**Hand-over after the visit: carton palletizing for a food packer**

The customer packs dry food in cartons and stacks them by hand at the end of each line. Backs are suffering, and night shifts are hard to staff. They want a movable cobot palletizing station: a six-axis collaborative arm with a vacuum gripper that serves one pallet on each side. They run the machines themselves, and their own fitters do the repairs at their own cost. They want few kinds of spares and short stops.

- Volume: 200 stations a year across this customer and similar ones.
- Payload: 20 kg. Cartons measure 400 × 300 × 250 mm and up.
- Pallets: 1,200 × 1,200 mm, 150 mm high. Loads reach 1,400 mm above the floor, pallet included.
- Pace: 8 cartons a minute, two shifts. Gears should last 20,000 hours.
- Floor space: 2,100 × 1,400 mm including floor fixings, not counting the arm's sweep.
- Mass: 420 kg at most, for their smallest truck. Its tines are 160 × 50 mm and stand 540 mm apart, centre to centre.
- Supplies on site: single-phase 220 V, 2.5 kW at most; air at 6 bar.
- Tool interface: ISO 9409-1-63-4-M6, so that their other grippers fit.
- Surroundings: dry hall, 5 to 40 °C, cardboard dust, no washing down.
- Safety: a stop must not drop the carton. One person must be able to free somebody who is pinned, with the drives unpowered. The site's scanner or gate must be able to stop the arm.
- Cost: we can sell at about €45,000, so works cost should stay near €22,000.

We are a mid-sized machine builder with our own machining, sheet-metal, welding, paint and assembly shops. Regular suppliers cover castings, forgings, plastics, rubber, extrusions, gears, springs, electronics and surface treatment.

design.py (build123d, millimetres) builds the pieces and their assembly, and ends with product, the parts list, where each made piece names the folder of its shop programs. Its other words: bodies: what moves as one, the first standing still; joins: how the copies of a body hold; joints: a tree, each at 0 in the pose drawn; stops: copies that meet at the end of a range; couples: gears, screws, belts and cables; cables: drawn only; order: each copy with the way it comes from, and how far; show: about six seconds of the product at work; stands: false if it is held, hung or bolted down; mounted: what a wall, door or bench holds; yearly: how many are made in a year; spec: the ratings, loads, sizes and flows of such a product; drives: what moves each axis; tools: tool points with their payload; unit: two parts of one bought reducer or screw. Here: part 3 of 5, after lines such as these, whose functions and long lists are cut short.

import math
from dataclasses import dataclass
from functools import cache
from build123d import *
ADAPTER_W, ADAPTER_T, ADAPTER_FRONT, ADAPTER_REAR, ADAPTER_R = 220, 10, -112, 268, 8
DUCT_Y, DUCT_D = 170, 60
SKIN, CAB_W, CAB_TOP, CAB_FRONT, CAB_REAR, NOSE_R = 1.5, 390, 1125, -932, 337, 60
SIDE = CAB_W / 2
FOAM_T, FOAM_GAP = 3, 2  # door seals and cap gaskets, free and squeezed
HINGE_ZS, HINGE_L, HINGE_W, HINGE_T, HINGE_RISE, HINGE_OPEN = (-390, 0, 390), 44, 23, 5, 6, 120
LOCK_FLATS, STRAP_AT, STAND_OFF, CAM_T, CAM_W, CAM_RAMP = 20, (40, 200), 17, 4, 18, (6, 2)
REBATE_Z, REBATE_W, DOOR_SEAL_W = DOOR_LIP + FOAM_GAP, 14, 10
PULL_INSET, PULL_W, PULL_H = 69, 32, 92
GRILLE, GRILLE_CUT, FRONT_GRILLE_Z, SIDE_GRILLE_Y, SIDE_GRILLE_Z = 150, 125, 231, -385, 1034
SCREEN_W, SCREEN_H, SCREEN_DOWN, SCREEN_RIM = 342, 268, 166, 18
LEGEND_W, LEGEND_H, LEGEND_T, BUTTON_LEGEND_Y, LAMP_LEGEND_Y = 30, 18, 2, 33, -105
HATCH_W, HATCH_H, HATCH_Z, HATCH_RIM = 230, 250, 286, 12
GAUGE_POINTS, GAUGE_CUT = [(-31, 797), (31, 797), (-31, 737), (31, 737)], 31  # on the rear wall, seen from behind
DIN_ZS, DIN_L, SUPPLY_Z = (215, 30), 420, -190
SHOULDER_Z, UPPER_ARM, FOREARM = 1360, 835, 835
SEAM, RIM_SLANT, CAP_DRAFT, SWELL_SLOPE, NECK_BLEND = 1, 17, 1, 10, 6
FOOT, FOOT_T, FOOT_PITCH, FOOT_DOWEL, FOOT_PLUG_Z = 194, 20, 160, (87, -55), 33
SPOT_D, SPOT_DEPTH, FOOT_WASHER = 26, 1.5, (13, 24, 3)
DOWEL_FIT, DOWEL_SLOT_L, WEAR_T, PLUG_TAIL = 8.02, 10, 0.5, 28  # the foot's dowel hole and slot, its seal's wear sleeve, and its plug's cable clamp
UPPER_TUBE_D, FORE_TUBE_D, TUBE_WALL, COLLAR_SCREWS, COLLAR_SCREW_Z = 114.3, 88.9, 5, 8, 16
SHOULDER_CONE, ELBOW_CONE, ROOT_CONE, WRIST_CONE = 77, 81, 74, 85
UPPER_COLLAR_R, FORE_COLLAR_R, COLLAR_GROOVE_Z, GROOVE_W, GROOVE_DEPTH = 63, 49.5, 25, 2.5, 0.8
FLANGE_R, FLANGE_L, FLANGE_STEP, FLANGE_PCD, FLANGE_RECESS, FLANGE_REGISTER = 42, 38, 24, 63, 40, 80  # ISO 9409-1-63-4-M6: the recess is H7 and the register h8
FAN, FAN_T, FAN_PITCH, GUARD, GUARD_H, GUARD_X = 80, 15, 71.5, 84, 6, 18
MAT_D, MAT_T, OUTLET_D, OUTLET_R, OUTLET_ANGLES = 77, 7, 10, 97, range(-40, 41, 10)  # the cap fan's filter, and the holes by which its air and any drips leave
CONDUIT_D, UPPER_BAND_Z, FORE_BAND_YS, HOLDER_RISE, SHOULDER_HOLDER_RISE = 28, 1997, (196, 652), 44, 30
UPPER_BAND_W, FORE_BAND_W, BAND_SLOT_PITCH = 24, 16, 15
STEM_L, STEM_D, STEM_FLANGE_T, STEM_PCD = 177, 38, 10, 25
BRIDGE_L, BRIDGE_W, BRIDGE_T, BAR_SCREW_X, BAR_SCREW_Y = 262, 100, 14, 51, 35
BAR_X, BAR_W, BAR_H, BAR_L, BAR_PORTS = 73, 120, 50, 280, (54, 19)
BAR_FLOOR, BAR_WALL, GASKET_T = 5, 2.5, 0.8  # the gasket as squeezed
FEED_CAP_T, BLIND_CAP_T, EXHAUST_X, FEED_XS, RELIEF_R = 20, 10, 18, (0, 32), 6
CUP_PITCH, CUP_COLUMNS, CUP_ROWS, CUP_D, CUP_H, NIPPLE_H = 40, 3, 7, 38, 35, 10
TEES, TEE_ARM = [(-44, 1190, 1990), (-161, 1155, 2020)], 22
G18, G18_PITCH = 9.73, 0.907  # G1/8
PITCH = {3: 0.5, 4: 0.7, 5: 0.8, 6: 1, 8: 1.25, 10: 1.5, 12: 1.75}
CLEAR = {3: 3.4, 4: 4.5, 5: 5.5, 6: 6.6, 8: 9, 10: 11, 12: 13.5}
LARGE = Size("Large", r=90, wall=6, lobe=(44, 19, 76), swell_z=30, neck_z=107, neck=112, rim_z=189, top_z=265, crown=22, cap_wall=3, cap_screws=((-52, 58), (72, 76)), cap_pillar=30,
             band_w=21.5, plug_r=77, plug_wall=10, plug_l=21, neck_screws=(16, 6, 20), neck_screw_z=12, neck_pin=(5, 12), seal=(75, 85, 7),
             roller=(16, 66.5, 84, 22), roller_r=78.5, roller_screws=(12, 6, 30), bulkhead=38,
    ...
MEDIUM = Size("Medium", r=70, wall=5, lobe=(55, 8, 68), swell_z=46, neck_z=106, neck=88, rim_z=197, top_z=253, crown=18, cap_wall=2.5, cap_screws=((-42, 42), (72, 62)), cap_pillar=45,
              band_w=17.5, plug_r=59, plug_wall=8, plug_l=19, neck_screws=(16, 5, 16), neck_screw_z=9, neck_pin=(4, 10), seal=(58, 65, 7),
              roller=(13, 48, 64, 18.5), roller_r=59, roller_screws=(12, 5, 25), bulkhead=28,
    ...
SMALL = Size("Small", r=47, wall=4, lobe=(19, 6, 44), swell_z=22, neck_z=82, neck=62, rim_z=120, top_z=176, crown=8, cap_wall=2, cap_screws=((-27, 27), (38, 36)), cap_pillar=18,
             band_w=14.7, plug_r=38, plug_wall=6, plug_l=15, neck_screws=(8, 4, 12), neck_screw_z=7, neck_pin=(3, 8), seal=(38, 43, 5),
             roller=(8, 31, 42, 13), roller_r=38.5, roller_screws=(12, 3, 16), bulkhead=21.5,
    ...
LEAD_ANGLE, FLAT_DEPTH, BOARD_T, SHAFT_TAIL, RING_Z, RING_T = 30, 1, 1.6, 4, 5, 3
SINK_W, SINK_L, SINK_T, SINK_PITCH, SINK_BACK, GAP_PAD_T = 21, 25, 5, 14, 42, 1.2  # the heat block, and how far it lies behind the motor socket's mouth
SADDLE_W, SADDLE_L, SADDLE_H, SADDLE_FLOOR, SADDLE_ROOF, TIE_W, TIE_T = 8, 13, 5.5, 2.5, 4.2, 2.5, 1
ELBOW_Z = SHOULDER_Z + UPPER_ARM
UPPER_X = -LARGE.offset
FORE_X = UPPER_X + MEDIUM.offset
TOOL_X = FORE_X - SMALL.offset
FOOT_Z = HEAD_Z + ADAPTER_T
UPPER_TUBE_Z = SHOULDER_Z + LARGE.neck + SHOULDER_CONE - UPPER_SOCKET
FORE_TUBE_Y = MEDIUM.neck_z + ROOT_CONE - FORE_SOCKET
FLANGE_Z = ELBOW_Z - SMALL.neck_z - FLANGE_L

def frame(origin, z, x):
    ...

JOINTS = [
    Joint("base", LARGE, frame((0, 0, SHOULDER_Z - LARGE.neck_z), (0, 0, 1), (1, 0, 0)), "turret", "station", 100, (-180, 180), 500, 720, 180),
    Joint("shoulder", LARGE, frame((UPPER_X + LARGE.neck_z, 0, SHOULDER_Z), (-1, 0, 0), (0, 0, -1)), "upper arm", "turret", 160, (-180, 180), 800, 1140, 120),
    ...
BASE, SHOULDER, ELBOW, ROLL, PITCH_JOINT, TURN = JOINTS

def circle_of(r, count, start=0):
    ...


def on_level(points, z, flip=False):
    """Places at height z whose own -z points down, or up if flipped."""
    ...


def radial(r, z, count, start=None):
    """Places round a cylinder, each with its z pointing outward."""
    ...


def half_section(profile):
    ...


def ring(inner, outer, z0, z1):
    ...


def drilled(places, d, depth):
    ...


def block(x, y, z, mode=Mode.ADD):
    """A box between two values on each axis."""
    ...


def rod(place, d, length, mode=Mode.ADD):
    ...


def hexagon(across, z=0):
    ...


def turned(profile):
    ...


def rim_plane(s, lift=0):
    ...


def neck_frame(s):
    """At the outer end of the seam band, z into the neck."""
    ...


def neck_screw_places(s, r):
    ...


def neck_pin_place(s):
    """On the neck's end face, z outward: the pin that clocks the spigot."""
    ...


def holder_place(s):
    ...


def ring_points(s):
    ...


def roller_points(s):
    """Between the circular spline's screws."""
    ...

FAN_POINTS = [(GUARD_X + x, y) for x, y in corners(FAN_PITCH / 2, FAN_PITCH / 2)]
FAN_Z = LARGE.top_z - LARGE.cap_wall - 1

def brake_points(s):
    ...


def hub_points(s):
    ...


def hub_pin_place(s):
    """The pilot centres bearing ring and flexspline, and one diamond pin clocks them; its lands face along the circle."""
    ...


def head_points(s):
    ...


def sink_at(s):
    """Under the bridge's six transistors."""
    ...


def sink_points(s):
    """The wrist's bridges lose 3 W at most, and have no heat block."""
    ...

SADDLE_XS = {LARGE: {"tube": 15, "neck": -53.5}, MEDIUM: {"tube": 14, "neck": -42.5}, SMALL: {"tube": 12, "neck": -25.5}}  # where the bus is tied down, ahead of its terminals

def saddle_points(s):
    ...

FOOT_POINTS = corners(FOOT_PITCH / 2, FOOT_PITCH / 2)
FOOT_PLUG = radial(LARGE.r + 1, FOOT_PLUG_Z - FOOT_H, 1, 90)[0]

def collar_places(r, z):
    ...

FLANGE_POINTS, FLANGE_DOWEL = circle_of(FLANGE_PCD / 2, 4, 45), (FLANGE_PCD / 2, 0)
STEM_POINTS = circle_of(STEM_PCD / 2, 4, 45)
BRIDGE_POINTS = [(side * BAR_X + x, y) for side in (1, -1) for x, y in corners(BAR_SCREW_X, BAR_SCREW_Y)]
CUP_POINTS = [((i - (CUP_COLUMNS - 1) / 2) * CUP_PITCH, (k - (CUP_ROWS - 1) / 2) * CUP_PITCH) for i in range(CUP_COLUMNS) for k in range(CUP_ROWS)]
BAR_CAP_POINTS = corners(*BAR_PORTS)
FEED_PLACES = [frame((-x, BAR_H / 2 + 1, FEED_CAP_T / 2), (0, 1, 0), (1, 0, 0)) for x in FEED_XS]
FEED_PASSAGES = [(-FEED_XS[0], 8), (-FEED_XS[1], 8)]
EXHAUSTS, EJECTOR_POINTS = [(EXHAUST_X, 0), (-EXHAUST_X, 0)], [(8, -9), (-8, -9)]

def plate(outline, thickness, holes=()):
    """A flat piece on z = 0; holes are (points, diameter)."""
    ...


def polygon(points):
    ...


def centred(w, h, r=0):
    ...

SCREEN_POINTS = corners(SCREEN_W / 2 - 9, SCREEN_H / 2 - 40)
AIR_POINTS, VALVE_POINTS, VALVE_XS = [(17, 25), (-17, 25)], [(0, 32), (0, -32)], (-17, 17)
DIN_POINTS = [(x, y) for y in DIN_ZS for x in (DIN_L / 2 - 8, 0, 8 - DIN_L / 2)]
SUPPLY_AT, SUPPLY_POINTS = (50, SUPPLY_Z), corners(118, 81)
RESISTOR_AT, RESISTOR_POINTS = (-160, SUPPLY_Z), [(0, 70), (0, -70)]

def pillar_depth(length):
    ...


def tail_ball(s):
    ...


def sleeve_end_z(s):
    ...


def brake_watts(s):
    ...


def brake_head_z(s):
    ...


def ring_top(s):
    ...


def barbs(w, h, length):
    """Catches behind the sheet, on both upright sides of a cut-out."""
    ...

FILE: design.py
@cache
def grille():
    with BuildPart() as piece:
        extrude(centred(GRILLE, GRILLE, 3), 11, dir=(0, 0, 1))
        extrude(centred(GRILLE_CUT - 0.4, GRILLE_CUT - 0.4), 18, dir=(0, 0, -1))
        barbs(GRILLE_CUT, GRILLE_CUT, 16)
        extrude(centred(GRILLE_CUT - 3.4, GRILLE_CUT - 3.4).moved(Pos(0, 0, 4)), 22, dir=(0, 0, -1), mode=Mode.SUBTRACT)
        for k in range(11):
            y = 12 * (k - 5)
            extrude(Plane.YZ * polygon([(y - 6, 11), (y + 3, 11), (y + 6, 3), (y + 0.5, 3)]), GRILLE / 2 - 7, both=True, mode=Mode.SUBTRACT)
    return piece.part


@cache
def screen_body():
    with BuildPart() as piece:
        extrude(centred(SCREEN_W, SCREEN_H, 4), 6, dir=(0, 0, 1))
        extrude(centred(SCREEN_W - 2 * SCREEN_RIM - 2, SCREEN_H - 2 * SCREEN_RIM - 2, 2), 45, dir=(0, 0, -1))
        extrude(centred(304, 228).moved(Pos(0, 0, 6)), 1.5, dir=(0, 0, -1), mode=Mode.SUBTRACT)
        for place in on_level(SCREEN_POINTS, -9):
            rod(place, 4, 9)
    return piece.part


@cache
def screen_glass():
    return plate(centred(301, 225), 1.2)


def barrel(back):
    """The M22 x 1 neck of a panel device."""
    return [(0, -back), (9.5, -back), (9.5, -14), (11, -14), (11, 0)]


@cache
def release_socket():
    """Under its dust cap; the hand-held release button plugs in here."""
    return turned([*barrel(34), (12.5, 0), (12.5, 2, 0.8), (10, 2), (10, 8, 1), (0, 8)])


@cache
def stop_button():
    with BuildPart() as piece:
        revolve(half_section([*barrel(16)[:-1], (11, 1.5), (14.5, 1.5), (14.5, 12), (11, 12), (11, 18), (15, 20), (15, 31), (0, 31)]), Axis.Z)
        fillet(piece.edges().filter_by(GeomType.CIRCLE).sort_by(Axis.Z)[-1], 6)
    return piece.part


@cache
def contact_block(w, h, depth):
    """Screws onto a device's neck from behind the panel."""
    with BuildPart() as piece:
        rod(Pos(0, 0, -SKIN - 8), 30, 8)
        extrude(centred(w, h, 3).moved(Pos(0, 0, -SKIN - 8)), depth, dir=(0, 0, -1))
        drilled([Pos(0, 0, -SKIN)], 22, 16)
    return piece.part


@cache
def isolator_plate():
    with BuildPart() as piece:
        revolve(half_section([*barrel(16), (0, 0)]), Axis.Z)
        extrude(centred(64, 64, 5), 10, dir=(0, 0, 1))
        block((-1.4, 1.4), (10, 12.6), (-SKIN, 0))
    return piece.part


@cache
def isolator_knob():
    with BuildPart() as piece:
        revolve(half_section([(0, 10), (25, 10), (24, 20, 1.5), (0, 20)]), Axis.Z)
        extrude(centred(58, 14, 6).moved(Pos(0, 0, 12)), 28, dir=(0, 0, 1), taper=4)
    return piece.part


@cache
def lamp_base():
    return turned([*barrel(22), (25, 0), (25, 22, 1), (0, 22)])


@cache
def lamp_dome():
    with BuildPart() as piece:
        rod(Pos(0, 0, 22), 48, 27)
        fillet(piece.edges().sort_by(Axis.Z)[-1], 21)
    return piece.part


@cache
def pressure_switch():
    with BuildPart() as piece:
        extrude(centred(36, 36, 2), 10, dir=(0, 0, 1))
        extrude(centred(24, 16).moved(Pos(0, 3, 10)), 1, dir=(0, 0, -1), mode=Mode.SUBTRACT)
        extrude(centred(GAUGE_CUT - 0.4, GAUGE_CUT - 0.4), 12, dir=(0, 0, -1))
        barbs(GAUGE_CUT, GAUGE_CUT, 10)
        extrude(centred(GAUGE_CUT - 2.8, GAUGE_CUT - 2.8), 12, dir=(0, 0, -1), mode=Mode.SUBTRACT)
        extrude(centred(22, 22), 30, dir=(0, 0, -1))
    return piece.part


AIR_OUT, DIAL_Z, DIAL_R = 42, 95, 23


def upright(y):
    return frame((0, y, AIR_OUT), (0, 1, 0), (1, 0, 0))


def sideways(x):
    return frame((x, 0, AIR_OUT), (math.copysign(1, x), 0, 0), (0, 1, 0))


@cache
def regulator_body():
    with BuildPart() as piece:
        block((-27, 27), (-22, 20), (AIR_OUT - 26, AIR_OUT + 26))
        add(upright(20) * turned([(0, 0), (20, 0), (20, 14), (15, 16), (15, 42, 3), (0, 42)]))
        block((-25, 25), (17, 33), (0, 8))
        block((-25, 25), (17, 20), (0, AIR_OUT))
        rod(sideways(27), 18, 20)
        add(Pos(0, 0, AIR_OUT + 26) * turned([(0, 0), (8, 0), (8, 6), (25, 6), (25, 30), (DIAL_R, 30), (DIAL_R, 26), (0, 26)]))
        drilled(on_level(AIR_POINTS, 8), 4, 8)
    return piece.part


@cache
def gauge_dial():
    with BuildPart() as piece:
        rod(Pos(0, 0, DIAL_Z - 1), 2 * DIAL_R, 1)
        with Locations((0, 0, DIAL_Z)), PolarLocations(DIAL_R - 4, 11, -45, 270, endpoint=True):
            Box(4, 0.8, 0.6, mode=Mode.SUBTRACT)
        rod(Pos(0, 0, DIAL_Z), 5, 1.5)
        extrude(polygon([(-6, -1), (17, 0), (-6, 1)]).moved(Pos(0, 0, DIAL_Z) * Rot(0, 0, 63)), 1, dir=(0, 0, 1))
    return piece.part


@cache
def regulator_bowl():
    """In its guard, which has sight slots."""
    with BuildPart() as piece:
        add(upright(-22) * turned([(0, 0), (24, 0), (24, -14), (22, -14), (22, -108, 6), (5, -108), (5, -122), (0, -122)]))
        with Locations(*[upright(-22) * place for z in (-40, -80) for place in radial(22, z, 4, 0)]):
            Box(32, 6, 4, mode=Mode.SUBTRACT)
    return piece.part


@cache
def slide_valve():
    with BuildPart() as piece:
        add(sideways(-27) * turned([(3, 0), (9, 0), (9, 12), (15, 12, 1), (15, 24), (14, 25), (14, 35), (15, 36), (15, 48, 1), (3, 48)]))
    return piece.part


@cache
def air_coupling():
    with BuildPart() as piece:
        add(sideways(-27) * turned([(3, 48), (9, 48), (9, 66), (13, 66, 1), (13, 82, 1), (11, 82), (11, 88, 1), (6, 88), (6, 72), (3, 72)]))
        extrude(sideways(-27) * (hexagon(22, 53) - Pos(0, 0, 53) * Face(Wire.make_circle(3))), 9, dir=(-1, 0, 0))
    return piece.part


@cache
def fitting(thread, back, across, front, bore):
    """A gland, plug or hose fitting: its thread points to -z."""
    with BuildPart() as piece:
        extrude(hexagon(across), 0.35 * front, dir=(0, 0, 1))
        revolve(half_section([(0, -back), (thread / 2, -back, 0.4), (thread / 2, 0), (0.46 * across, 0), (0.46 * across, front, 0.1 * front), (0, front)]), Axis.Z)
        if bore:
            drilled([Pos(0, 0, front)], bore, front + back)
    return piece.part


@cache
def foot_plug():
    return turned([(0, -PLUG_TAIL), (8.5, -PLUG_TAIL, 1), (8.5, -9), (10, -9, 0.5), (10, 0), (12, 0), (12, 36, 2), (0, 36)])


@cache
def conduit_elbow():
    """Turns the conduit forward along the junction box; x is rearward."""
    with BuildPart() as piece:
        rod(Pos(0, 0, -10), 25, 14)
        block((-18, 18), (-18, 18), (0, 40))
        fillet(piece.edges().filter_by(Axis.Y).group_by(Axis.X)[-1].sort_by(Axis.Z)[-1], 12)
        rod(frame((-18, 0, 21), (-1, 0, 0), (0, 1, 0)), 35, 28)
        rod(frame((10, 0, 21), (-1, 0, 0), (0, 1, 0)), CONDUIT_D + 0.5, 62, Mode.SUBTRACT)
        rod(Pos(0, 0, -10), 20, 31, Mode.SUBTRACT)
    return piece.part


@cache
def valve_block():
    with BuildPart() as piece:
        block((-30, 30), (-42, 42), (-SKIN - 22, -SKIN))
        for x in VALVE_XS:
            block((x - 11, x + 11), (-32, 40), (-SKIN - 57, -SKIN - 22))
            block((x - 11, x + 11), (-70, -32), (-SKIN - 55, -SKIN - 27))
        drilled(on_level(VALVE_POINTS, -SKIN), CLEAR[6], 22)
    return piece.part


@cache
def duct_bush():
    r = DUCT_D / 2
    return turned([(r - 1.6, -ADAPTER_T - 3), (r - 0.4, -ADAPTER_T - 3), (r + 0.5, -ADAPTER_T), (r - 0.2, -ADAPTER_T), (r - 0.2, 0), (r + 2, 0), (r + 2, 2, 0.5), (r - 1.6, 2, 1)])


@cache
def hose_tee():
    """The 8 mm hose comes in along -x; the 6 mm ones leave along -x and -y."""
    arms = [(frame((0, 0, 0), way, (0, 0, 1)), d) for way, d in (((1, 0, 0), 8), ((-1, 0, 0), 6), ((0, -1, 0), 6))]
    with BuildPart() as piece:
        Box(15, 15, 15)
        for place, d in arms:
            rod(place, d + 6, TEE_ARM)
        for place, d in arms:
            rod(place * Pos(0, 0, 8), d, TEE_ARM, Mode.SUBTRACT)
            rod(place * Pos(0, 0, -2), d - 2.5, TEE_ARM, Mode.SUBTRACT)
    return piece.part


@cache
def din_rail():
    with BuildPart() as piece:
        half = [(13.5, 0), (13.5, 6.5), (17.5, 6.5), (17.5, 7.5), (12.5, 7.5), (12.5, 1)]
        extrude(Plane.YZ * polygon(half + [(-y, z) for y, z in half[::-1]]), DIN_L / 2, both=True)
        drilled(on_level([(x, 0) for x, _ in DIN_POINTS[:3]], 1), CLEAR[4], 1)
    return piece.part


# Rail devices: rail, place along it, width, height, depth
DEVICES = {"Breaker": (0, 170, 36, 85, 70), "Mains terminals": (0, 120, 50, 60, 45), "Control supply": (0, 50, 63, 125, 113), "Safety relay": (0, -12, 23, 99, 114), "Contactor": (0, -60, 45, 80, 92),
           "Second contactor": (0, -110, 45, 80, 92), "Brake chopper": (0, -168, 50, 110, 95), "Motion controller": (1, 100, 160, 110, 70), "PLC": (1, -60, 120, 90, 75), "Bus terminals": (1, -175, 60, 60, 45),
           "Bus breaker": (1, 10, 18, 85, 70), "Logic breaker": (0, 9, 18, 85, 70), "Release key switch": (1, -132, 18, 85, 70)}


@cache
def device(name):
    _, _, w, h, depth = DEVICES[name]
    with BuildPart() as piece:
        block((-w / 2, w / 2), (-h / 2, h / 2), (3, 0.7 * depth))
        block((-w / 2, w / 2), (-h / 4, h / 4), (0.7 * depth, depth))
        block((-w, w), (-21, 21), (0, 7.5), Mode.SUBTRACT)
        for side in (1, -1):
            block((-8, 8), (side * 16, side * 21), (0, 24), Mode.SUBTRACT)
            extrude(Plane.YZ * polygon([(side * y, z) for y, z in ((17.6, 24), (17.6, 6.5), (16.9, 6.5), (17.9, 3), (19, 3), (19, 24))]), 7, both=True)
    return piece.part


def finned_unit(w, h, depth, points):
    with BuildPart() as piece:
        block((-w / 2, w / 2), (-h / 2, h / 2), (0, depth))
        with Locations((0, 0, depth)), GridLocations(w / 8, 1, 7, 1):
            Box(w / 20, 0.7 * h, 6, mode=Mode.SUBTRACT)
        drilled(on_level(points, 0, flip=True), 4, 8)
    return piece.part


@cache
def drive_supply():
    return finned_unit(278, 178, 64, SUPPLY_POINTS)


@cache
def braking_resistor():
    return finned_unit(60, 165, 30, RESISTOR_POINTS)


@cache
def conduit_holder(rise, stud=0):
    """z = 0 lies on the link; the conduit runs along y."""
    with BuildPart() as piece:
        rod(Pos(), 18, rise - 16)
        extrude(Plane.XZ * centred(44, 46, 9).moved(Pos(0, rise)), 11, both=True)
        block((-30, 30), (-7, 7), (rise - 7, rise + 7))
        rod(frame((0, -11, rise), (0, 1, 0), (1, 0, 0)), CONDUIT_D + 0.5, 22, Mode.SUBTRACT)
        if stud:
            rod(Pos(0, 0, -stud), 6, stud)
    return piece.part


@cache
def hose_band(d, width):
    with BuildPart() as piece:
        revolve(half_section(ring(d / 2, d / 2 + 1, -width / 2, width / 2)), Axis.Z)
        with PolarLocations(d / 2, 270 // BAND_SLOT_PITCH, 20, 270):
            Box(4, 3, width - 10, mode=Mode.SUBTRACT)
        with Locations(Rot(0, 0, -55)):
            add([Pos(d / 2 + 0.5, -11, -6) * Solid.make_box(10, 22, 12), Solid.make_cylinder(4, 36, Plane((d / 2 + 6, -16, 0), z_dir=(0, 1, 0)))])
    return piece.part


@cache
def ejector():
    """Against the feed cap: drive air in, exhaust out, and its suction port open to the chamber"""
    with BuildPart() as piece:
        block((-27, 27), (-15, 14), (-110, 0))
        drilled(on_level(EXHAUSTS, 0), 12, 100)
        drilled(on_level(FEED_PASSAGES[:1], 0), 5, 100)
        block((-21, 21), (-2, 7), (-99, -92), Mode.SUBTRACT)
        drilled([frame((0, -15, -95), (0, -1, 0), (1, 0, 0))], 5, 16)
        drilled(on_level(EJECTOR_POINTS, 0), CLEAR[4], 110)
        drilled(on_level(EJECTOR_POINTS, -110, flip=True), 8, 88)
    return piece.part


@cache
def cup_nipple():
    with BuildPart() as piece:
        extrude(hexagon(17), NIPPLE_H, dir=(0, 0, -1))
        revolve(half_section([(0, 5.5), (G18 / 2, 5.5, 0.4), (G18 / 2, 0), (5, 0), (5, -NIPPLE_H - 6), (0, -NIPPLE_H - 6)]), Axis.Z)
        drilled([Pos(0, 0, 6)], 4, 30)
    return piece.part


@cache
def suction_cup():
    r, z = CUP_D / 2, -NIPPLE_H
    folds = [(11, z - 7), (r - 1, z - 12), (11, z - 17), (r - 1, z - 22), (11, z - 27), (r, z - CUP_H)]
    return turned([(4.9, z), (11, z), *folds, *[(x - 2, h) for x, h in folds[::-1]], (4.9, z - 6)])


# ================================================================ bill of materials
PIECES, PLACES, BODIES, JOINS, ORDER = {}, {}, {"station": []}, [], []
ALUMINIUM, CAST_ALUMINIUM, PLATE, SHEET = "aluminium 6061-T6", "aluminium A356", "mild steel S235", "steel DC01"  # the castings come from the foundry in the T6 temper
ARM_GREY, CABINET_GREY, BLACK, ORANGE, END_BLUE = "#aeb1b4 paint", "#c6c9cb paint", "#1b1c1e paint", "#f07c0a plastic", "#3d5cc4 paint"


def made(material, finish, *names, **more):
    for name in names:
        PIECES[name] = {"folder": name.lower().replace(" ", "_"), "material": material, "finish": finish, **more}


def bought(name, what, material, finish, grams, *threads, **more):
    PIECES[name] = {"bought": what, "material": material, "finish": finish, "grams": grams, **({"threads": list(threads)} if threads else {}), **more}


def thread(male, d, start, end, at=(0, 0), pitch=None):
    return {"male": male, "d": d, "pitch": pitch or PITCH[d], "from": [*at, start], "to": [*at, end]}


def threads(male, d, start, end, points):
    return [thread(male, d, start, end, at) for at in points]


def standard(name, norm, **more):
    PIECES[name] = {"bought": norm, **more}
    return name


def screw(m, length):
    return standard(f"Cap screw M{m}x{length}", f"ISO4762 M{m}x{length}")


def plated(m, length):
    return standard(f"Plated screw M{m}x{length}", f"ISO4762 M{m}x{length}", finish="zinc steel")


def sunk(m, length):
    return standard(f"Countersunk screw M{m}x{length}", f"ISO10642 M{m}x{length}")


def hinge_screw():
    return standard("Hinge screw M5x10", "ISO10642 M5x10", finish="zinc steel")


def pin(d, length):
    return standard(f"Dowel {d}x{length}", f"ISO2338 {d}x{length}")


def pan(m, length):
    return standard(f"Pan screw M{m}x{length}", f"ISO7045 M{m}x{length}")


def clinch(m):
    return standard(f"Clinch nut M{m}", f"CLINCH M{m}")


def spacer(m, length, stud):
    """The M4 ones are aluminium: they carry the bridges' heat to the motor's case."""
    name = f"Pillar M{m}x{length}"
    material, finish, grams_a_mm = (ALUMINIUM, "aluminium", 0.16) if m == 4 else ("steel", "zinc steel", 0.17)
    bought(name, f"hexagon spacer M{m} x {length}, male-female", material, finish, round(grams_a_mm * length, 1), thread(True, m, 0, -stud), thread(False, m, length, length - pillar_depth(length)))
    return name


def ring_nut(d, pitch, height, grams):
    name = f"Lock nut M{d}"
    bought(name, f"lock nut M{d} x {pitch}", "brass", "nickel", grams, thread(False, d, 0, height, pitch=pitch))
    return name


def steel(inner, outer, width):
    """The grams of a ring with its holes and races."""
    return max(round(math.pi * (outer ** 2 - inner ** 2) * width * 0.0068), 1)

def joint_pieces(s, motor_nm, brake_nm, stator_g, rotor_g, gear_g, balls, roller_kn):
    n = s.name
    made(CAST_ALUMINIUM, ARM_GREY, f"{n} housing", inside="aluminium")
    made("ABS", ORANGE, f"{n} cap")
    made("foam", "#8d9093 rubber", f"{n} cap gasket")
    made("stainless steel 304", "stainless steel", f"{n} clamp ring")
    made(ALUMINIUM, "aluminium", f"{n} motor case", f"{n} end shield", f"{n} cable tube", f"{n} hub")
    made("aluminium 5052-H32", "aluminium", f"{n} carrier")
    made("alloy steel 42CrMo4", "steel", f"{n} rotor shaft", f"{n} nut ring")
    made("FR4", "green plastic", f"{n} drive board")
    motor = f"frameless servo motor {2 * s.stator[1]:g} x {s.stack}, 48 V, {PHASE_AMPS[s]} A, {motor_nm} N m, with winding thermistor"
    bought(f"{n} stator", motor, "electrical steel", "copper", stator_g)
    bought(f"{n} rotor", motor, "steel", "nickel", rotor_g)
    for ratio in {j.ratio for j in JOINTS if j.size is s}:
        gear = f"strain wave reducer set, high torque, size {s.gear}, {ratio}:1, standard cup, hollow wave generator with inner lip seal"
        bought(f"{n} circular spline {ratio}", gear, "steel", "blackened steel", round(0.48 * gear_g))
        bought(f"{n} flexspline {ratio}", gear, "steel", "steel", round(0.1 * gear_g))
        bought(f"{n} wave generator {ratio}", gear, "steel", "steel", round(0.42 * gear_g))
        bought(f"{n} tube seal {ratio}", gear, "rubber FKM", "black rubber", round(s.tube[2] / 5, 1))
    roller = f"crossed roller output bearing for strain wave units, {2 * s.roller[0]} x {2 * s.roller[2]:g} x {s.roller[3]:g}, drilled rings, pitch circle {2 * s.roller[1]:g}, C {roller_kn[0]} kN, C0 {roller_kn[1]} kN"
    bought(f"{n} roller outer ring", roller, "bearing steel", "steel", round(0.9 * steel(*s.roller[1:])))
    bought(f"{n} roller inner ring", roller, "bearing steel", "steel", steel(*s.roller[:2], s.roller[3]))
    for use, kind, sizes in (("rotor", balls[0], s.ball), ("tail", balls[1], tail_ball(s))):
        for side in ("inner", "outer"):
            bought(f"{n} {use} bearing {side}", f"ball bearing {kind}-2RS, {2 * sizes[0]:g} x {2 * sizes[1]:g} x {sizes[2]}", "bearing steel", "steel", round(steel(*sizes) * (0.55 if side == "outer" else 0.4), 1))
    _, pin_d, pin_l = s.hub_pins
    bought(f"{n} diamond pin", f"diamond locating pin {pin_d} x {pin_l}, m6 press shank {s.hub_pin_shank} long, g6 head, hardened and ground", "steel", "steel", round(0.005 * pin_d ** 2 * pin_l, 1))
    bought(f"{n} wave spring", f"bearing preload wave spring for a {2 * s.ball[1]:g} bore", "spring steel", "blackened steel", 2)
    bought(f"{n} snap ring", f"snap ring (circlip) SW {2 * s.ball[0]:g} x {s.snap[1]:g} for shafts", "spring steel", "blackened steel", round(0.047 * s.ball[0] * s.snap[1] * s.snap[2], 1), flexible=True)
    bought(f"{n} shaft seal", f"lip seal {2 * s.ball[0]:g} x {2 * s.lip_seal[0]:g} x {s.lip_seal[1]}, NBR", "rubber NBR", "black rubber", round(s.ball[0] / 2))
    bought(f"{n} output seal", f"lip seal {2 * s.seal[0]} x {2 * s.seal[1]} x {s.seal[2]}, NBR", "rubber NBR", "black rubber", round(s.seal[0] / 2))
    bought(f"{n} O-ring", f"O-ring {2 * s.spline[1]} x {s.o_ring[0]:g}, NBR 70", "rubber NBR", "black rubber", round(0.006 * s.spline[1] * s.o_ring[0] ** 2, 2))
    bought(f"{n} sealing washer", "bonded sealing washer {:g} x {:g} x {:g}, steel with an NBR lip".format(*s.ring_washer), "steel", "zinc steel", round(s.ring_washer[1] ** 2 / 250, 1))
    brake = f"spring-applied brake {2 * s.brake[2]} mm, {brake_nm} N m, 48 V {brake_watts(s)} W"
    bought(f"{n} brake", brake, "steel", "blackened steel", steel(s.nose_r + 4, s.brake[2], 0.7 * s.brake[3]))
    bought(f"{n} brake disc", brake, "steel", "steel", steel(s.nose_r, s.brake[0], 4))
    encoder = f"dual magnetic absolute encoder, 19 bit, 3.3 V, {2 * s.nose_r:g} bore"
    bought(f"{n} encoder head", encoder, "FR4", "green plastic", 12, *threads(False, 3, s.carrier_z, ring_top(s) + 0.5, head_points(s)))
    bought(f"{n} motor encoder ring", f"magnetic code ring, {2 * s.nose_r:g} bore", "steel", "blackened steel", steel(s.nose_r, s.nose_r + 6, 6))
    bought(f"{n} output encoder ring", f"magnetic code ring, {2 * s.tube[1]:g} bore", "steel", "blackened steel", steel(s.tube[1], s.nose_r + 1, RING_T))
    bought(f"{n} cable sleeve", f"flanged nylon cable sleeve for a {2 * s.tube[0]:g} bore, cut to length", "PA6", "white plastic", round(0.0032 * s.tube[0] * (sleeve_end_z(s) - s.hub_head_z), 1))
    bought(f"{n} cable tie", f"cable tie {TIE_W:g} x 100, heat stabilised, cut to length", "PA6", "black plastic", 0.2)
    bought(f"{n} seam band", f"flat rubber band {2 * s.band_r} x {s.band_w:g} x 2 as fitted, stretched by 3 %", "rubber EPDM", "#a4a7aa rubber", round(s.band_r * s.band_w / 65))


# The large and the medium motor give their rated torque at 16 kPa in the air gap (81 x 40 and 64 x 35), which a shut housing bears for good.
# The windings reach top speed on 40 V. Each brake holds 1.4 times its joint's greatest load, and slips below the reducer's repeated peak.
# The output bearings permit moments of 850, 450 and 150 N m while they turn. A 20 kg carton at full stretch puts 750 N m on the base's and 250 on the roll's;
#   at the peaks of shoulder and elbow their static safety is still over 4.
PHASE_AMPS = {LARGE: 45, MEDIUM: 23, SMALL: 7.5}
joint_pieces(LARGE, 6.7, 7, 1100, 610, 2300, ("6807", "6704"), (43, 81))
joint_pieces(MEDIUM, 3.6, 3.6, 660, 395, 890, ("6806", "6703"), (21, 36))
joint_pieces(SMALL, 1, 1, 260, 70, 280, ("6804", "6701"), (9.6, 15))
made("aluminium 5052-H32", "aluminium", "Heat block")
made(CAST_ALUMINIUM, ARM_GREY, "Foot", inside="aluminium")
made(ALUMINIUM, BLACK, "Shoulder cone", "Elbow cone", "Wrist cone", "Forearm root", "Upper arm tube", "Forearm tube")
made(ALUMINIUM, "aluminium", "Tool flange", "Tool stem", "Bridge plate")
made("aluminium 6063-T6", "aluminium", "Gripper bar")
made(ALUMINIUM, END_BLUE, "Blind cap", "Feed cap")
made("rubber NBR", "black rubber", "Bar gasket")
made(PLATE, BLACK, "Deck", "Side web", "Cross web", "Beam web", "Beam end", "Spine web", "Bracket pad", "Pedestal sole", "Pedestal post", "Pedestal head", "Adapter plate", "Floor bracket")
made(SHEET, CABINET_GREY, "Cabinet shell", "Cabinet top", "Rear wall", "Floor rail", "Rear door frame", "Console door frame", "Rear door", "Console door", "Service cover")
made(SHEET, BLACK, "Junction cover", "Junction bracket")
made("galvanised steel DX51D", "zinc steel", "Backplate")
made("stainless steel 304", "stainless steel", "Rating plate")

HINGE, LOCK, SCREEN, ISOLATOR = f"cabinet hinge {HINGE_L} x {2 * HINGE_W}, {HINGE_OPEN} degrees", "quarter-turn cabinet lock with end detents, ramped cam, triangle key", "15 inch touchscreen panel 24 V 20 W", "rotary isolator switch 230 V 25 A, two pole"
FILTER_FAN, LAMP, REGULATOR, CUP = "filter fan 150, 24 V 5 W", "dome signal lamp 24 V 1 W", "air filter-regulator G1/4 with gauge, slide valve and quick coupling", f"bellows suction cup {CUP_D} on a sealed G1/8 check valve nipple"
NECK = lambda end: thread(True, 22, 0, -end, pitch=1)
bought("Fixed hinge leaf", HINGE, "zinc", "black plastic", 35)
bought("Moving hinge leaf", HINGE, "zinc", "black plastic", 30)
bought("Lock body", LOCK, "zinc", "chrome", 30, thread(True, 22, 4, 0, pitch=1))
bought("Lock cam", LOCK, "zinc", "chrome", 35)
bought("Lock bezel", "lock bezel nut M22 x 1", "zinc", "chrome", 7, thread(False, 22, 0, 4, pitch=1))
for seal_name in ("Rear door seal", "Console door seal"):
    bought(seal_name, f"self-adhesive EPDM foam strip {DOOR_SEAL_W} x {FOAM_T}, cut to length", "foam", "black rubber", 11)
bought("Door pull", f"recessed snap-in pull {PULL_W} x {PULL_H}", "ABS", "#8d9093 plastic", 16)
bought("Outlet grille", "outlet filter grille 150", "ABS", "#e2e3e1 plastic", 140)
bought("Fan grille", FILTER_FAN, "ABS", "#e2e3e1 plastic", 140)
bought("Cabinet fan", FILTER_FAN, "PBT-GF30", "black plastic", 160)
bought("Cap fan", "fan 80 x 15, 12 V 2 W", "PBT-GF30", "black plastic", 55)
bought("Filter mat", f"fan filter mat G3, water repellent, {MAT_D} x {MAT_T}", "felt", "black rubber", 1)
bought("Thermal pad", f"insulating thermal gap pad {SINK_W} x {SINK_L} x {GAP_PAD_T:g}, 6 W/mK, self-adhesive", "silicone", "#8d9093 rubber", 2)
bought("Tie saddle", f"cable tie saddle {SADDLE_L} x {SADDLE_W} for an M3 countersunk screw", "PA6", "white plastic", 0.4)
bought("Wear sleeve", f"shaft wear sleeve {2 * (LARGE.seal[0] - WEAR_T):g} x {2 * LARGE.seal[0]} x {LARGE.seal[2] + SEAM}, hardened and plunge ground", "bearing steel", "steel", 15)
bought("Hardened washer M12", "hardened washer EN 14399-6, {} x {} x {}".format(*FOOT_WASHER), "steel", "zinc steel", 7.5)
bought("Touchscreen", SCREEN, "ABS", "#2b2d30 plastic", 2600, *threads(True, 4, 0, -9, SCREEN_POINTS))
bought("Screen glass", SCREEN, "glass", "#565c5e plastic", 210)
bought("Release socket", "panel socket 22 mm with dust cap, 4 pole, 60 V 2 A", "brass", "nickel", 30, NECK(14))
bought("Stop button", "emergency stop mushroom button 22 mm, pull to release", "PA6", "#d0201a plastic", 35, NECK(14))
bought("Stop collar", "emergency stop collar 60", "ABS", "#f2c418 plastic", 4)
bought("Legend plate", f"self-adhesive legend plate {LEGEND_W} x {LEGEND_H} x {LEGEND_T}", "ABS", "white plastic", 1.1)
bought("Stop contacts", "contact block, two NC, 24 V", "PA6", "black plastic", 40, thread(False, 22, -SKIN, -SKIN - 16, pitch=1))
bought("Isolator plate", ISOLATOR, "PA6", "#e9b416 plastic", 30, NECK(14))
bought("Isolator knob", ISOLATOR, "PA6", "#d0201a plastic", 25)
bought("Isolator contacts", "switch block 230 V 25 A, two pole", "PA6", "black plastic", 110, thread(False, 22, -SKIN, -SKIN - 16, pitch=1))
bought("Lamp base", LAMP, "ABS", "black plastic", 40, NECK(14))
bought("Lamp dome", LAMP, "PC", "white plastic", 15)
bought("Pressure switch", "digital vacuum and pressure switch 24 V, -1 to 10 bar, panel mount", "ABS", "white plastic", 45)
bought("Regulator", REGULATOR, "aluminium A380", "#1d222c paint", 380, *threads(False, 4, 0, 8, AIR_POINTS))
bought("Filter bowl", REGULATOR, "PC", "#b9b6b0 plastic", 90)
bought("Gauge dial", REGULATOR, "ABS", "white plastic", 2)
bought("Slide valve", REGULATOR, ALUMINIUM, "#1767a8 paint", 60)
bought("Air coupling", REGULATOR, "brass", "nickel", 80)
bought("Air inlet", "bulkhead push-in fitting M20, 10 mm hose", "brass", "nickel", 45, thread(True, 20, 0, -12, pitch=1.5))
bought("Mains gland", "cable gland M20 with strain relief", "PA6", "black plastic", 12, thread(True, 20, 0, -12, pitch=1.5))
bought("Sensor socket", "panel socket M12, 12 pole, 24 V", "brass", "nickel", 15, thread(True, 12, 0, -10, pitch=1))
bought("Valve block", "manifold with a latching 3/2 and a normally closed 2/2 solenoid valve, 24 V 3 W", ALUMINIUM, "aluminium", 520)
bought("Weld stand-off", f"flanged weld stand-off M6 x {STAND_OFF}", "steel", CABINET_GREY, 15, thread(False, 6, STAND_OFF, 3))
bought("DIN rail", f"top-hat rail 35 x 7.5 x {DIN_L}", "steel", "zinc steel", 140)
bought("Drive supply", "switching power supply 230 V to 48 V 42 A 2000 W, shuts down on a lasting overload", ALUMINIUM, "aluminium", 3400, *threads(False, 4, 0, 8, SUPPLY_POINTS))
bought("Braking resistor", "braking resistor 1.5 ohm 200 W, aluminium clad, with a thermal cut-out that opens at 150 C", ALUMINIUM, "aluminium", 450, *threads(False, 4, 0, 8, RESISTOR_POINTS))
for device_name, device_kind, device_grams in (
        ("Breaker", "circuit breaker 230 V C16, two pole", 240), ("Mains terminals", "rail terminals L N PE, 230 V 32 A", 90), ("Control supply", "rail power supply 230 V to 24 V 10 A", 900),
        ("Safety relay", "safety relay 24 V, two-channel stop and guard inputs, monitored reset, two instant and two 1.2 s off-delayed safety contacts 60 V 4 A", 200),
        ("Contactor", "DC contactor 48 V 50 A with mirror contact, coil 48 V", 420), ("Second contactor", "DC contactor 48 V 50 A with mirror contact and pre-charging resistor, coil 48 V", 460),
        ("Brake chopper", "brake chopper 54 V 40 A", 350), ("Motion controller", "six-axis motion controller 24 V 25 W, terminated CAN", 900), ("PLC", "PLC 24 V, 16 inputs and outputs", 380),
        ("Bus terminals", "rail terminals 48 V 57 A", 140), ("Bus breaker", "DC circuit breaker 60 V B25", 120), ("Logic breaker", "DC circuit breaker 60 V C2", 120),
        ("Release key switch", "rail key switch 60 V 6 A, two NO and two positively opening NC contacts", 90)):
    bought(device_name, device_kind, "PA6", "#b9bcbf plastic", device_grams)
bought("Foot plug", "keyed panel connector M20, two poles 48 V 45 A and five signal poles, crimp contacts, cable clamp", "brass", "nickel", 70, thread(True, 20, 0, -9, pitch=1.5))
bought("Duct bush", f"snap-in cable bush for a {DUCT_D} hole in {ADAPTER_T} plate", "PA6", "black plastic", 6)
bought("Conduit elbow", f"conduit elbow M25 for {CONDUIT_D} mm", "PA6", "black plastic", 45, thread(True, 25, 0, -10, pitch=1.5))
bought("Shoulder conduit holder", f"conduit holder {CONDUIT_D} mm with M6 stud", "PA6", "black plastic", 35, thread(True, 6, 0, -8))
for link, tube_d in (("Upper arm", UPPER_TUBE_D), ("Forearm", FORE_TUBE_D)):
    bought(f"{link} conduit holder", f"conduit holder {CONDUIT_D} mm on a {tube_d:g} band clamp", "PA6", "black plastic", 40)
    bought(f"{link} band", f"conduit holder {CONDUIT_D} mm on a {tube_d:g} band clamp", "stainless steel 304", "stainless steel", 60)
bought("Ejector", "multi-stage vacuum ejector with non-return flaps and face gasket, 6 bar, 130 l/min", "PA6-GF30", "black plastic", 160)
bought("Hose tee", "push-in reducing tee, 8 to 6 mm hose", "PBT-GF30", "black plastic", 12)
bought("Hose fitting", "push-in fitting G1/8 with sealing ring, 6 mm hose", "brass", "nickel", 12, thread(True, G18, 0, -7, pitch=G18_PITCH))
bought("Cup nipple", CUP, ALUMINIUM, "aluminium", 7, thread(True, G18, 0, 5.5, pitch=G18_PITCH))
bought("Suction cup", CUP, "silicone", "#1b56b8 rubber", 9)


# ================================================================ assembly: where each copy goes, and in which order
def xyz(vector):
    return [round(c, 4) + 0 for c in vector]


def join(how, base, *groups):
    JOINS.extend([name, base, how] for group in groups for name in group)


class Bench:
    """A group that is built aside. Places are taken in its frame; a copy comes in along its own z, or the way given."""

    def __init__(self, name, at=Location(), body="station"):
        self.name, self.at, self.body, self.steps = name, at, body, []

    def enter(self, name, place, body):
        PLACES.setdefault(name, []).append(self.at * place)
        copy = f"{name}-{len(PLACES[name])}"
        BODIES.setdefault(body or self.body, []).append(copy)
        return copy

    def step(self, names, place, way, travel, via=None, **how):
        """via: gives the stops on the way out from a place; None keeps a coordinate."""
        step = {"put": names, "from": xyz((self.at * place * Pos(*way)).position - (self.at * place).position), "travel": travel}
        if via:
            stops = [(self.at * place).position, (self.at * place).position + Vector(step["from"]) * travel]
            for stop in via(stops[0]):
                stops.append(Vector([last if c is None else c for c, last in zip(stop, stops[-1])]))
            step = {"put": names, "path": [xyz(b - a) for a, b in zip(stops, stops[1:]) if (b - a).length > 0.01]}
        self.steps.append({"put": names, **how} if how or not self.steps else step)

    def put(self, name, places=(Pos(),), way=(0, 0, 1), travel=100, body=None, **how):
        """Copies that come straight from the same side share a step."""
        names, sides = [self.enter(name, place, body) for place in places], {}
        for copy, place in zip(names, places):
            sides.setdefault(copy if "via" in how else tuple(xyz((place * Pos(*way)).position - place.position)), (place, []))[1].append(copy)
        for place, copies in sides.values():
            self.step(copies, place, way, travel, **how)
        return names

    def unit(self, parts, place=Pos(), way=(0, 0, 1), travel=100, **how):
        """The parts of one bought unit: a name, or (name, body), or (name, body, place in the unit)."""
        parts = [(part, None, Pos()) if isinstance(part, str) else (*part, Pos())[:3] for part in parts]
        names = [self.enter(name, place * shift, body) for name, body, shift in parts]
        self.step(names, place, way, travel, **how)
        return names

    def take(self, bench, way=(0, 0, 1), travel=300):
        """way: in the frame of the group that is taken."""
        ORDER.append({"group": bench.name, "steps": bench.steps})
        self.step([f"@{bench.name}"], self.at.inverse() * bench.at, way, travel)


BELOW, FLIP = (0, 0, -1), Rot(180, 0, 0)
MOTORS, REDUCERS, SADDLES = {}, {}, {}
# The bus, hop by hop: the joint and the side by which it leaves, and those by which it enters
HOPS = [(None, None, BASE, "tube"), (BASE, "neck", SHOULDER, "tube"), (SHOULDER, "neck", ELBOW, "neck"), (ELBOW, "tube", ROLL, "neck"), (ROLL, "tube", PITCH_JOINT, "neck"), (PITCH_JOINT, "tube", TURN, "neck")]


def inside(places, depth=SKIN):
    """Nuts behind a sheet."""
    return [place * Pos(0, 0, -depth) * FLIP for place in places]


def through_floor(start):
    return [(0, None, None), (None, None, -100)]


def through_door(start):
    return [(math.copysign(130, start.X), None, None), (None, 180, None), (math.copysign(SIDE + 100, start.X), None, None)]


def through_hatch(start):
    return [(math.copysign(130, start.X), None, None), (None, None, HATCH_Z), (None, 180, None), (0, None, None), (None, CAB_REAR + 200, None)]


def past_foot(start):
    return [(3 * start.X, 3 * start.Y, None)]


def build_joint(j, output_piece):
    """One joint module with its output piece, still without its cap. In arm and gripper, cap screws are class 12.9 and countersunk ones 10.9; all but the caps' go in with medium threadlocker.

    The grease is shut in by three lip seals, an O-ring on each side of the circular spline, a sealing washer under each of its screws (drawn to 18, 8 or 3 kN),
    and anaerobic flange sealant, which bonds the faces of nut ring, flexspline, inner ring and output piece.
    The eight output screws (drawn to 60, 25 or 10 kN) carry the torque by friction: 1,900, 600 or 140 N m at a coefficient of 0.15, against peaks of 1,140, 460 and 107."""
    s, n, fast = j.size, j.size.name, f"{j.name} rotor"
    out = Rot(0, 0, {SHOULDER: 180, ELBOW: 270, PITCH_JOINT: 90}.get(j, 0))  # turns a hub to the pin of the neck that it enters
    bearing = lambda use, inner: [(f"{n} {use} bearing inner", inner), (f"{n} {use} bearing outer", j.carrier)]

    spindle = Bench(f"{j.name} spindle", j.at, fast)
    shaft, = spindle.put(f"{n} rotor shaft")
    magnets = spindle.put(f"{n} rotor")
    front = spindle.unit(bearing("rotor", fast), Pos(0, 0, s.front_ball_z), BELOW)

    flex = Bench(f"{j.name} cup", j.at * out, j.output)
    cup, = flex.put(f"{n} flexspline {j.ratio}")
    join("glue", cup, flex.put(f"{n} nut ring"))

    drive = Bench(f"{j.name} drive", j.at, j.carrier)
    case, = drive.put(f"{n} motor case")
    join("press", case, drive.put(f"{n} shaft seal", [Pos(0, 0, s.case_z + 4 + s.lip_seal[1]) * FLIP]))  # its lip faces the grease
    coils = drive.put(f"{n} stator")
    drive.put(f"{n} wave spring")
    drive.take(spindle, travel=150)
    drive.put(f"{n} end shield")
    drive.put(spacer(s.small_screw, s.pillar, s.shield_t + 2 * s.small_screw), on_level(circle_of(s.pillar_r, 4), s.brake_z))
    rear = drive.unit(bearing("rotor", fast), Pos(0, 0, s.rear_ball_z))
    join("press", shaft, front[:1], rear[:1])
    join("snap", shaft, drive.put(f"{n} snap ring", body=fast))
    drive.unit([f"{n} brake", (f"{n} brake disc", fast)])
    drive.put(screw(s.small_screw, s.brake_screw), on_level(brake_points(s), brake_head_z(s)))
    code = drive.put(f"{n} motor encoder ring", body=fast)
    drive.put(f"{n} O-ring", [Pos(0, 0, s.case_z + s.o_ring[1] / 2)], BELOW)
    cam, _, _ = drive.unit([(f"{n} wave generator {j.ratio}", fast), (f"{n} tube seal {j.ratio}", fast, Pos(0, 0, s.spline_z) * FLIP), f"{n} circular spline {j.ratio}"], way=BELOW)
    drive.put(f"{n} O-ring", [Pos(0, 0, s.spline_z - s.o_ring[1] / 2)], BELOW)
    drive.take(flex, BELOW, 100)
    join("glue", case, coils)
    join("glue", shaft, magnets, code, [cam])
    MOTORS[j], REDUCERS[j] = coils + magnets, [cam, cup]

    output = Bench(f"{j.name} output", j.at * out, j.output)
    flange, = output.put(output_piece)
    tube, = output.put(f"{n} cable tube", travel=30)
    join("glue", flange, [tube])
    join("press", flange, output.put(f"{n} diamond pin", [hub_pin_place(s)], travel=60))
    if j is BASE:
        join("press", flange, output.put("Wear sleeve"))  # the casting is too soft for the seal's lip; the wrought output pieces are hard anodised

    reader = Bench(f"{j.name} encoder", j.at, j.carrier)
    plate_, = reader.put(f"{n} carrier")
    join("glue", plate_, reader.unit(bearing("tail", j.output), Pos(0, 0, s.carrier_z))[1:])
    if s is not SMALL:
        sink = Pos(*sink_at(s), s.carrier_z + s.carrier_t)
        join("glue", *reader.put("Heat block", [sink]), reader.put("Thermal pad", [sink * Pos(0, 0, SINK_T)]))
        reader.put(screw(3, 8), on_level(sink_points(s), s.carrier_z, flip=True))
    reader.put(f"{n} encoder head", way=BELOW)
    reader.put(screw(3, 8), on_level(head_points(s), s.carrier_z + s.carrier_t))

    board = Bench(f"{j.name} board", j.at * Pos(0, 0, s.board_z), j.carrier)
    board.put(f"{n} drive board")
    SADDLES[j] = dict(zip(SADDLE_XS[s], board.put("Tie saddle", on_level(saddle_points(s), BOARD_T))))
    board.put(sunk(3, 8), on_level(saddle_points(s), BOARD_T + SADDLE_FLOOR))
    board.put(standard("Nut M3", "ISO4032 M3"), on_level(saddle_points(s), 0, flip=True))

    module = Bench(f"{j.name} joint", j.at, j.carrier)
    shell, = module.put(f"{n} housing")
    join("press", shell, module.put(pin(*s.neck_pin), [neck_pin_place(s) * Pos(0, 0, s.plug_lip - s.neck_pin[1])], travel=20))
    module.take(drive)
    module.put(f"{n} sealing washer", on_level(ring_points(s), s.ring_seat_z, flip=True))
    module.put(screw(*s.ring_screws[1:]), on_level(ring_points(s), s.ring_head_z, flip=True))
    _, race = module.unit([f"{n} roller outer ring", (f"{n} roller inner ring", j.output, out)], way=BELOW)
    module.put(screw(*s.roller_screws[1:]), on_level(roller_points(s), s.roller_head_z, flip=True))
    join("glue", race, [cup, flange])
    join("press", shell, module.put(f"{n} output seal", way=BELOW))
    module.take(output, BELOW)
    module.put(f"{n} clamp ring", [out], BELOW, 150, j.output)
    module.put(screw(*s.hub_screws[1:]), [out * p for p in on_level(hub_points(s), s.hub_head_z, flip=True)], travel=180, body=j.output)
    join("glue", tube, module.put(f"{n} output encoder ring", body=j.output))
    if j is not TURN:
        join("glue", tube, module.put(f"{n} cable sleeve", way=BELOW, travel=350, body=j.output))
    module.take(reader, travel=100)
    module.put(spacer(s.small_screw, s.board_pillar, s.carrier_t + s.small_screw + 2), on_level(circle_of(s.pillar_r, 4), s.carrier_z + s.carrier_t))
    module.put(spacer(3, s.cap_pillar, 6), on_level(s.cap_points, s.carrier_z + s.carrier_t))
    module.take(board, travel=100)
    module.put(screw(s.small_screw, s.board_pillar), on_level(circle_of(s.pillar_r, 4), s.board_z + BOARD_T))
    join("glue", shell, module.put(f"{n} cap gasket", [Location(rim_plane(s))], (-math.sin(math.radians(RIM_SLANT)), 0, math.cos(math.radians(RIM_SLANT)))))
    if j is BASE:
        module.put(standard("Set screw M6x6", "ISO4026 M6x6", finish=ARM_GREY), [holder_place(s)])  # shuts the conduit holder's thread, which only the shoulder uses
        module.put("Foot plug", [FOOT_PLUG], body=j.output)
    if j is SHOULDER:
        module.put("Shoulder conduit holder", [holder_place(s) * Rot(0, 0, 90)])
    return module, shell


def tie_bus(line):
    """Each hop is tied down at both ends, so that it twists between the ties and lies still at its terminals."""
    for before, leaves, fed, enters in HOPS:
        for j, side in ((before, leaves), (fed, enters)):
            if j:
                place = j.at * Pos(SADDLE_XS[j.size][side], 0, j.size.board_z + BOARD_T)
                join("tie", SADDLES[j][side], line.put(f"{fed.size.name} cable tie", [place], body=j.carrier, in_place="tied"))


def close_cap(line, j):
    """The caps go on last, when the bus has been led from board to board and connected.

    Liquid threadlocker cracks ABS, so the screws in a cap go in without it: the M3 ones have a nylon patch and are drawn to 0.2 N m."""
    s, lid = j.size, Bench(f"{j.name} cap", j.at, j.carrier)
    lid.put(f"{s.name} cap")
    if s is LARGE:
        lid.put("Filter mat", [Pos(GUARD_X, 0, FAN_Z)], BELOW)
        lid.put("Cap fan", [Pos(GUARD_X, 0, FAN_Z) * FLIP])
        lid.put(standard("Tapping screw 3.9x22", "TAPPING 3.9x22"), on_level(FAN_POINTS, FAN_Z - FAN_T, flip=True))
    line.take(lid, travel=120)
    line.put(screw(3, 8), [j.at * place for place in on_level(s.cap_points, s.well_z + s.cap_wall)], body=j.carrier)


def close_neck(bench, j, shell):
    """The screws that hold a spigot in a joint's neck, and the band over them."""
    s, neck = j.size, j.at * neck_frame(j.size)
    bench.put(sunk(*s.neck_screws[1:]), [neck * place for place in neck_screw_places(s, s.band_r - 0.3)], travel=30, body=j.carrier)
    join("press", shell, bench.put(f"{s.name} seam band", [neck], body=j.carrier, in_place="opened"))  # no press fit: it is stretched over and grips by its tension


def cone_at(j):
    return j.at * neck_frame(j.size) * FLIP


def close_collar(bench, at, r, z, body):
    bench.put(sunk(5, 12 if r == UPPER_COLLAR_R else 10), [at * place for place in collar_places(r - 0.3, z)], travel=30, body=body)


def band_clamp(bench, link, tube, at, d, body, way):
    """at: on the tube's axis, x toward the conduit."""
    band, _ = bench.unit([(f"{link} band", body), (f"{link} conduit holder", body, Pos(d / 2 + 1, 0) * Rot(0, 90, 0) * Rot(0, 0, 90))], at, way, 600)
    join("clamp", tube, [band])


def build_gripper(line):
    face, top, feeds = TURN.at * Pos(0, 0, -FLANGE_L), Pos(TOOL_X, FOREARM, FLANGE_Z - STEM_L), []
    join("press", "Tool flange-1", line.put(pin(6, 16), [face * Pos(*FLANGE_DOWEL, -8)], BELOW, body="tool"))
    line.put("Tool stem", [face], BELOW, body="tool")
    line.put(screw(6, 20), [face * place for place in on_level(FLANGE_POINTS, -STEM_FLANGE_T, flip=True)], travel=200, body="tool")
    line.put("Bridge plate", [top], BELOW, body="tool")
    line.put(screw(6, 20), [top * place for place in on_level(STEM_POINTS, 6.5 - BRIDGE_T, flip=True)], body="tool")
    for name, side in (("right", 1), ("left", -1)):
        bar = Bench(f"{name} bar", top * Pos(side * BAR_X, 0, -BRIDGE_T - BAR_H / 2), "tool")
        ends = {way: frame((0, way * BAR_L / 2, 0), (0, way, 0), (-way, 0, 0)) for way in (1, -1)}
        feed = Bench(f"{name} feed cap", bar.at * ends[1] * Pos(0, 0, GASKET_T), "tool")
        feed.put("Feed cap")
        feed.put("Ejector", way=BELOW)
        feed.put(screw(4, 30), on_level(EJECTOR_POINTS, -22, flip=True), travel=120)
        feed.put("Hose fitting", FEED_PLACES)
        bar.put("Gripper bar")
        bar.put("Bar gasket", list(ends.values()))
        bar.take(feed, travel=130)
        bar.put("Blind cap", [ends[-1] * Pos(0, 0, GASKET_T)])
        for way, thickness, length in ((1, FEED_CAP_T, 20), (-1, BLIND_CAP_T, 16)):
            bar.put(plated(4, length), [ends[way] * place for place in on_level(BAR_CAP_POINTS, GASKET_T + thickness / 2)])
        for place in on_level(CUP_POINTS, -BAR_H / 2):
            bar.unit(["Cup nipple", "Suction cup"], place, BELOW, 50)
        line.take(bar, BELOW, 100)
        feeds.append(feed.at)
    line.put(screw(6, 25), [top * place for place in on_level(BRIDGE_POINTS, 0)], travel=40, body="tool", via=lambda start: [(None, FOREARM + math.copysign(300, start.Y - FOREARM), None)])
    line.put("Hose tee", [Pos(*at) for at in TEES], body="tool")
    return feeds


def build_arm(line):
    """Joins the modules from the foot upward; the leads of each hop are drawn in before its neck is closed."""
    modules = {j: build_joint(j, piece) for j, piece in zip(JOINTS, ("Foot", "Large hub", "Medium hub", "Forearm root", "Small hub", "Tool flange"))}
    seats = on_level(FOOT_POINTS, FOOT_Z + FOOT_T - SPOT_DEPTH)
    line.take(modules[BASE][0], travel=100)
    line.put("Hardened washer M12", seats, travel=10, via=past_foot)
    # Class 10.9 in zinc flake, drawn to 80 N m: 40 kN each, and 130 MPa under the washer
    line.put(standard("Cap screw M12x50", "ISO4762 M12x50", finish="zinc steel"), [seat * Pos(0, 0, FOOT_WASHER[2]) for seat in seats], travel=60, via=past_foot)
    line.take(modules[SHOULDER][0], travel=60)
    close_neck(line, BASE, modules[BASE][1])

    upper = Bench("upper arm link", body="upper arm")
    tube, = upper.put("Upper arm tube", [Pos(UPPER_X, 0, UPPER_TUBE_Z)])
    band_clamp(upper, "Upper arm", tube, Pos(UPPER_X, 0, UPPER_BAND_Z) * Rot(0, 0, -90), UPPER_TUBE_D, "upper arm", (0, 0, 1))
    for j, name, length in ((SHOULDER, "Shoulder cone", SHOULDER_CONE), (ELBOW, "Elbow cone", ELBOW_CONE)):
        join("glue", tube, upper.put(name, [cone_at(j)], BELOW))
        close_collar(upper, cone_at(j), UPPER_COLLAR_R, length - COLLAR_SCREW_Z, "upper arm")
    line.take(upper, travel=60)
    close_neck(line, SHOULDER, modules[SHOULDER][1])
    for j in (ELBOW, ROLL):
        line.take(modules[j][0], (1, 0, 0), 60)
        close_neck(line, j, modules[j][1])

    along = lambda y: frame((FORE_X, y, ELBOW_Z), (0, 1, 0), (0, 0, 1))
    tube, = line.put("Forearm tube", [along(FORE_TUBE_Y)], body="forearm")
    close_collar(line, ROLL.at, FORE_COLLAR_R, COLLAR_SCREW_Z - ROOT_CONE, "forearm")
    for y in FORE_BAND_YS:
        band_clamp(line, "Forearm", tube, along(y), FORE_TUBE_D, "forearm", (0, 0, 1))
    join("glue", tube, ["Forearm root-1"], line.put("Wrist cone", [cone_at(PITCH_JOINT)], BELOW, body="forearm"))
    close_collar(line, cone_at(PITCH_JOINT), FORE_COLLAR_R, WRIST_CONE - COLLAR_SCREW_Z, "forearm")
    for j in (PITCH_JOINT, TURN):
        line.take(modules[j][0], (1, 0, 0), 60)
        close_neck(line, j, modules[j][1])
    tie_bus(line)
    for j in JOINTS:
        close_cap(line, j)
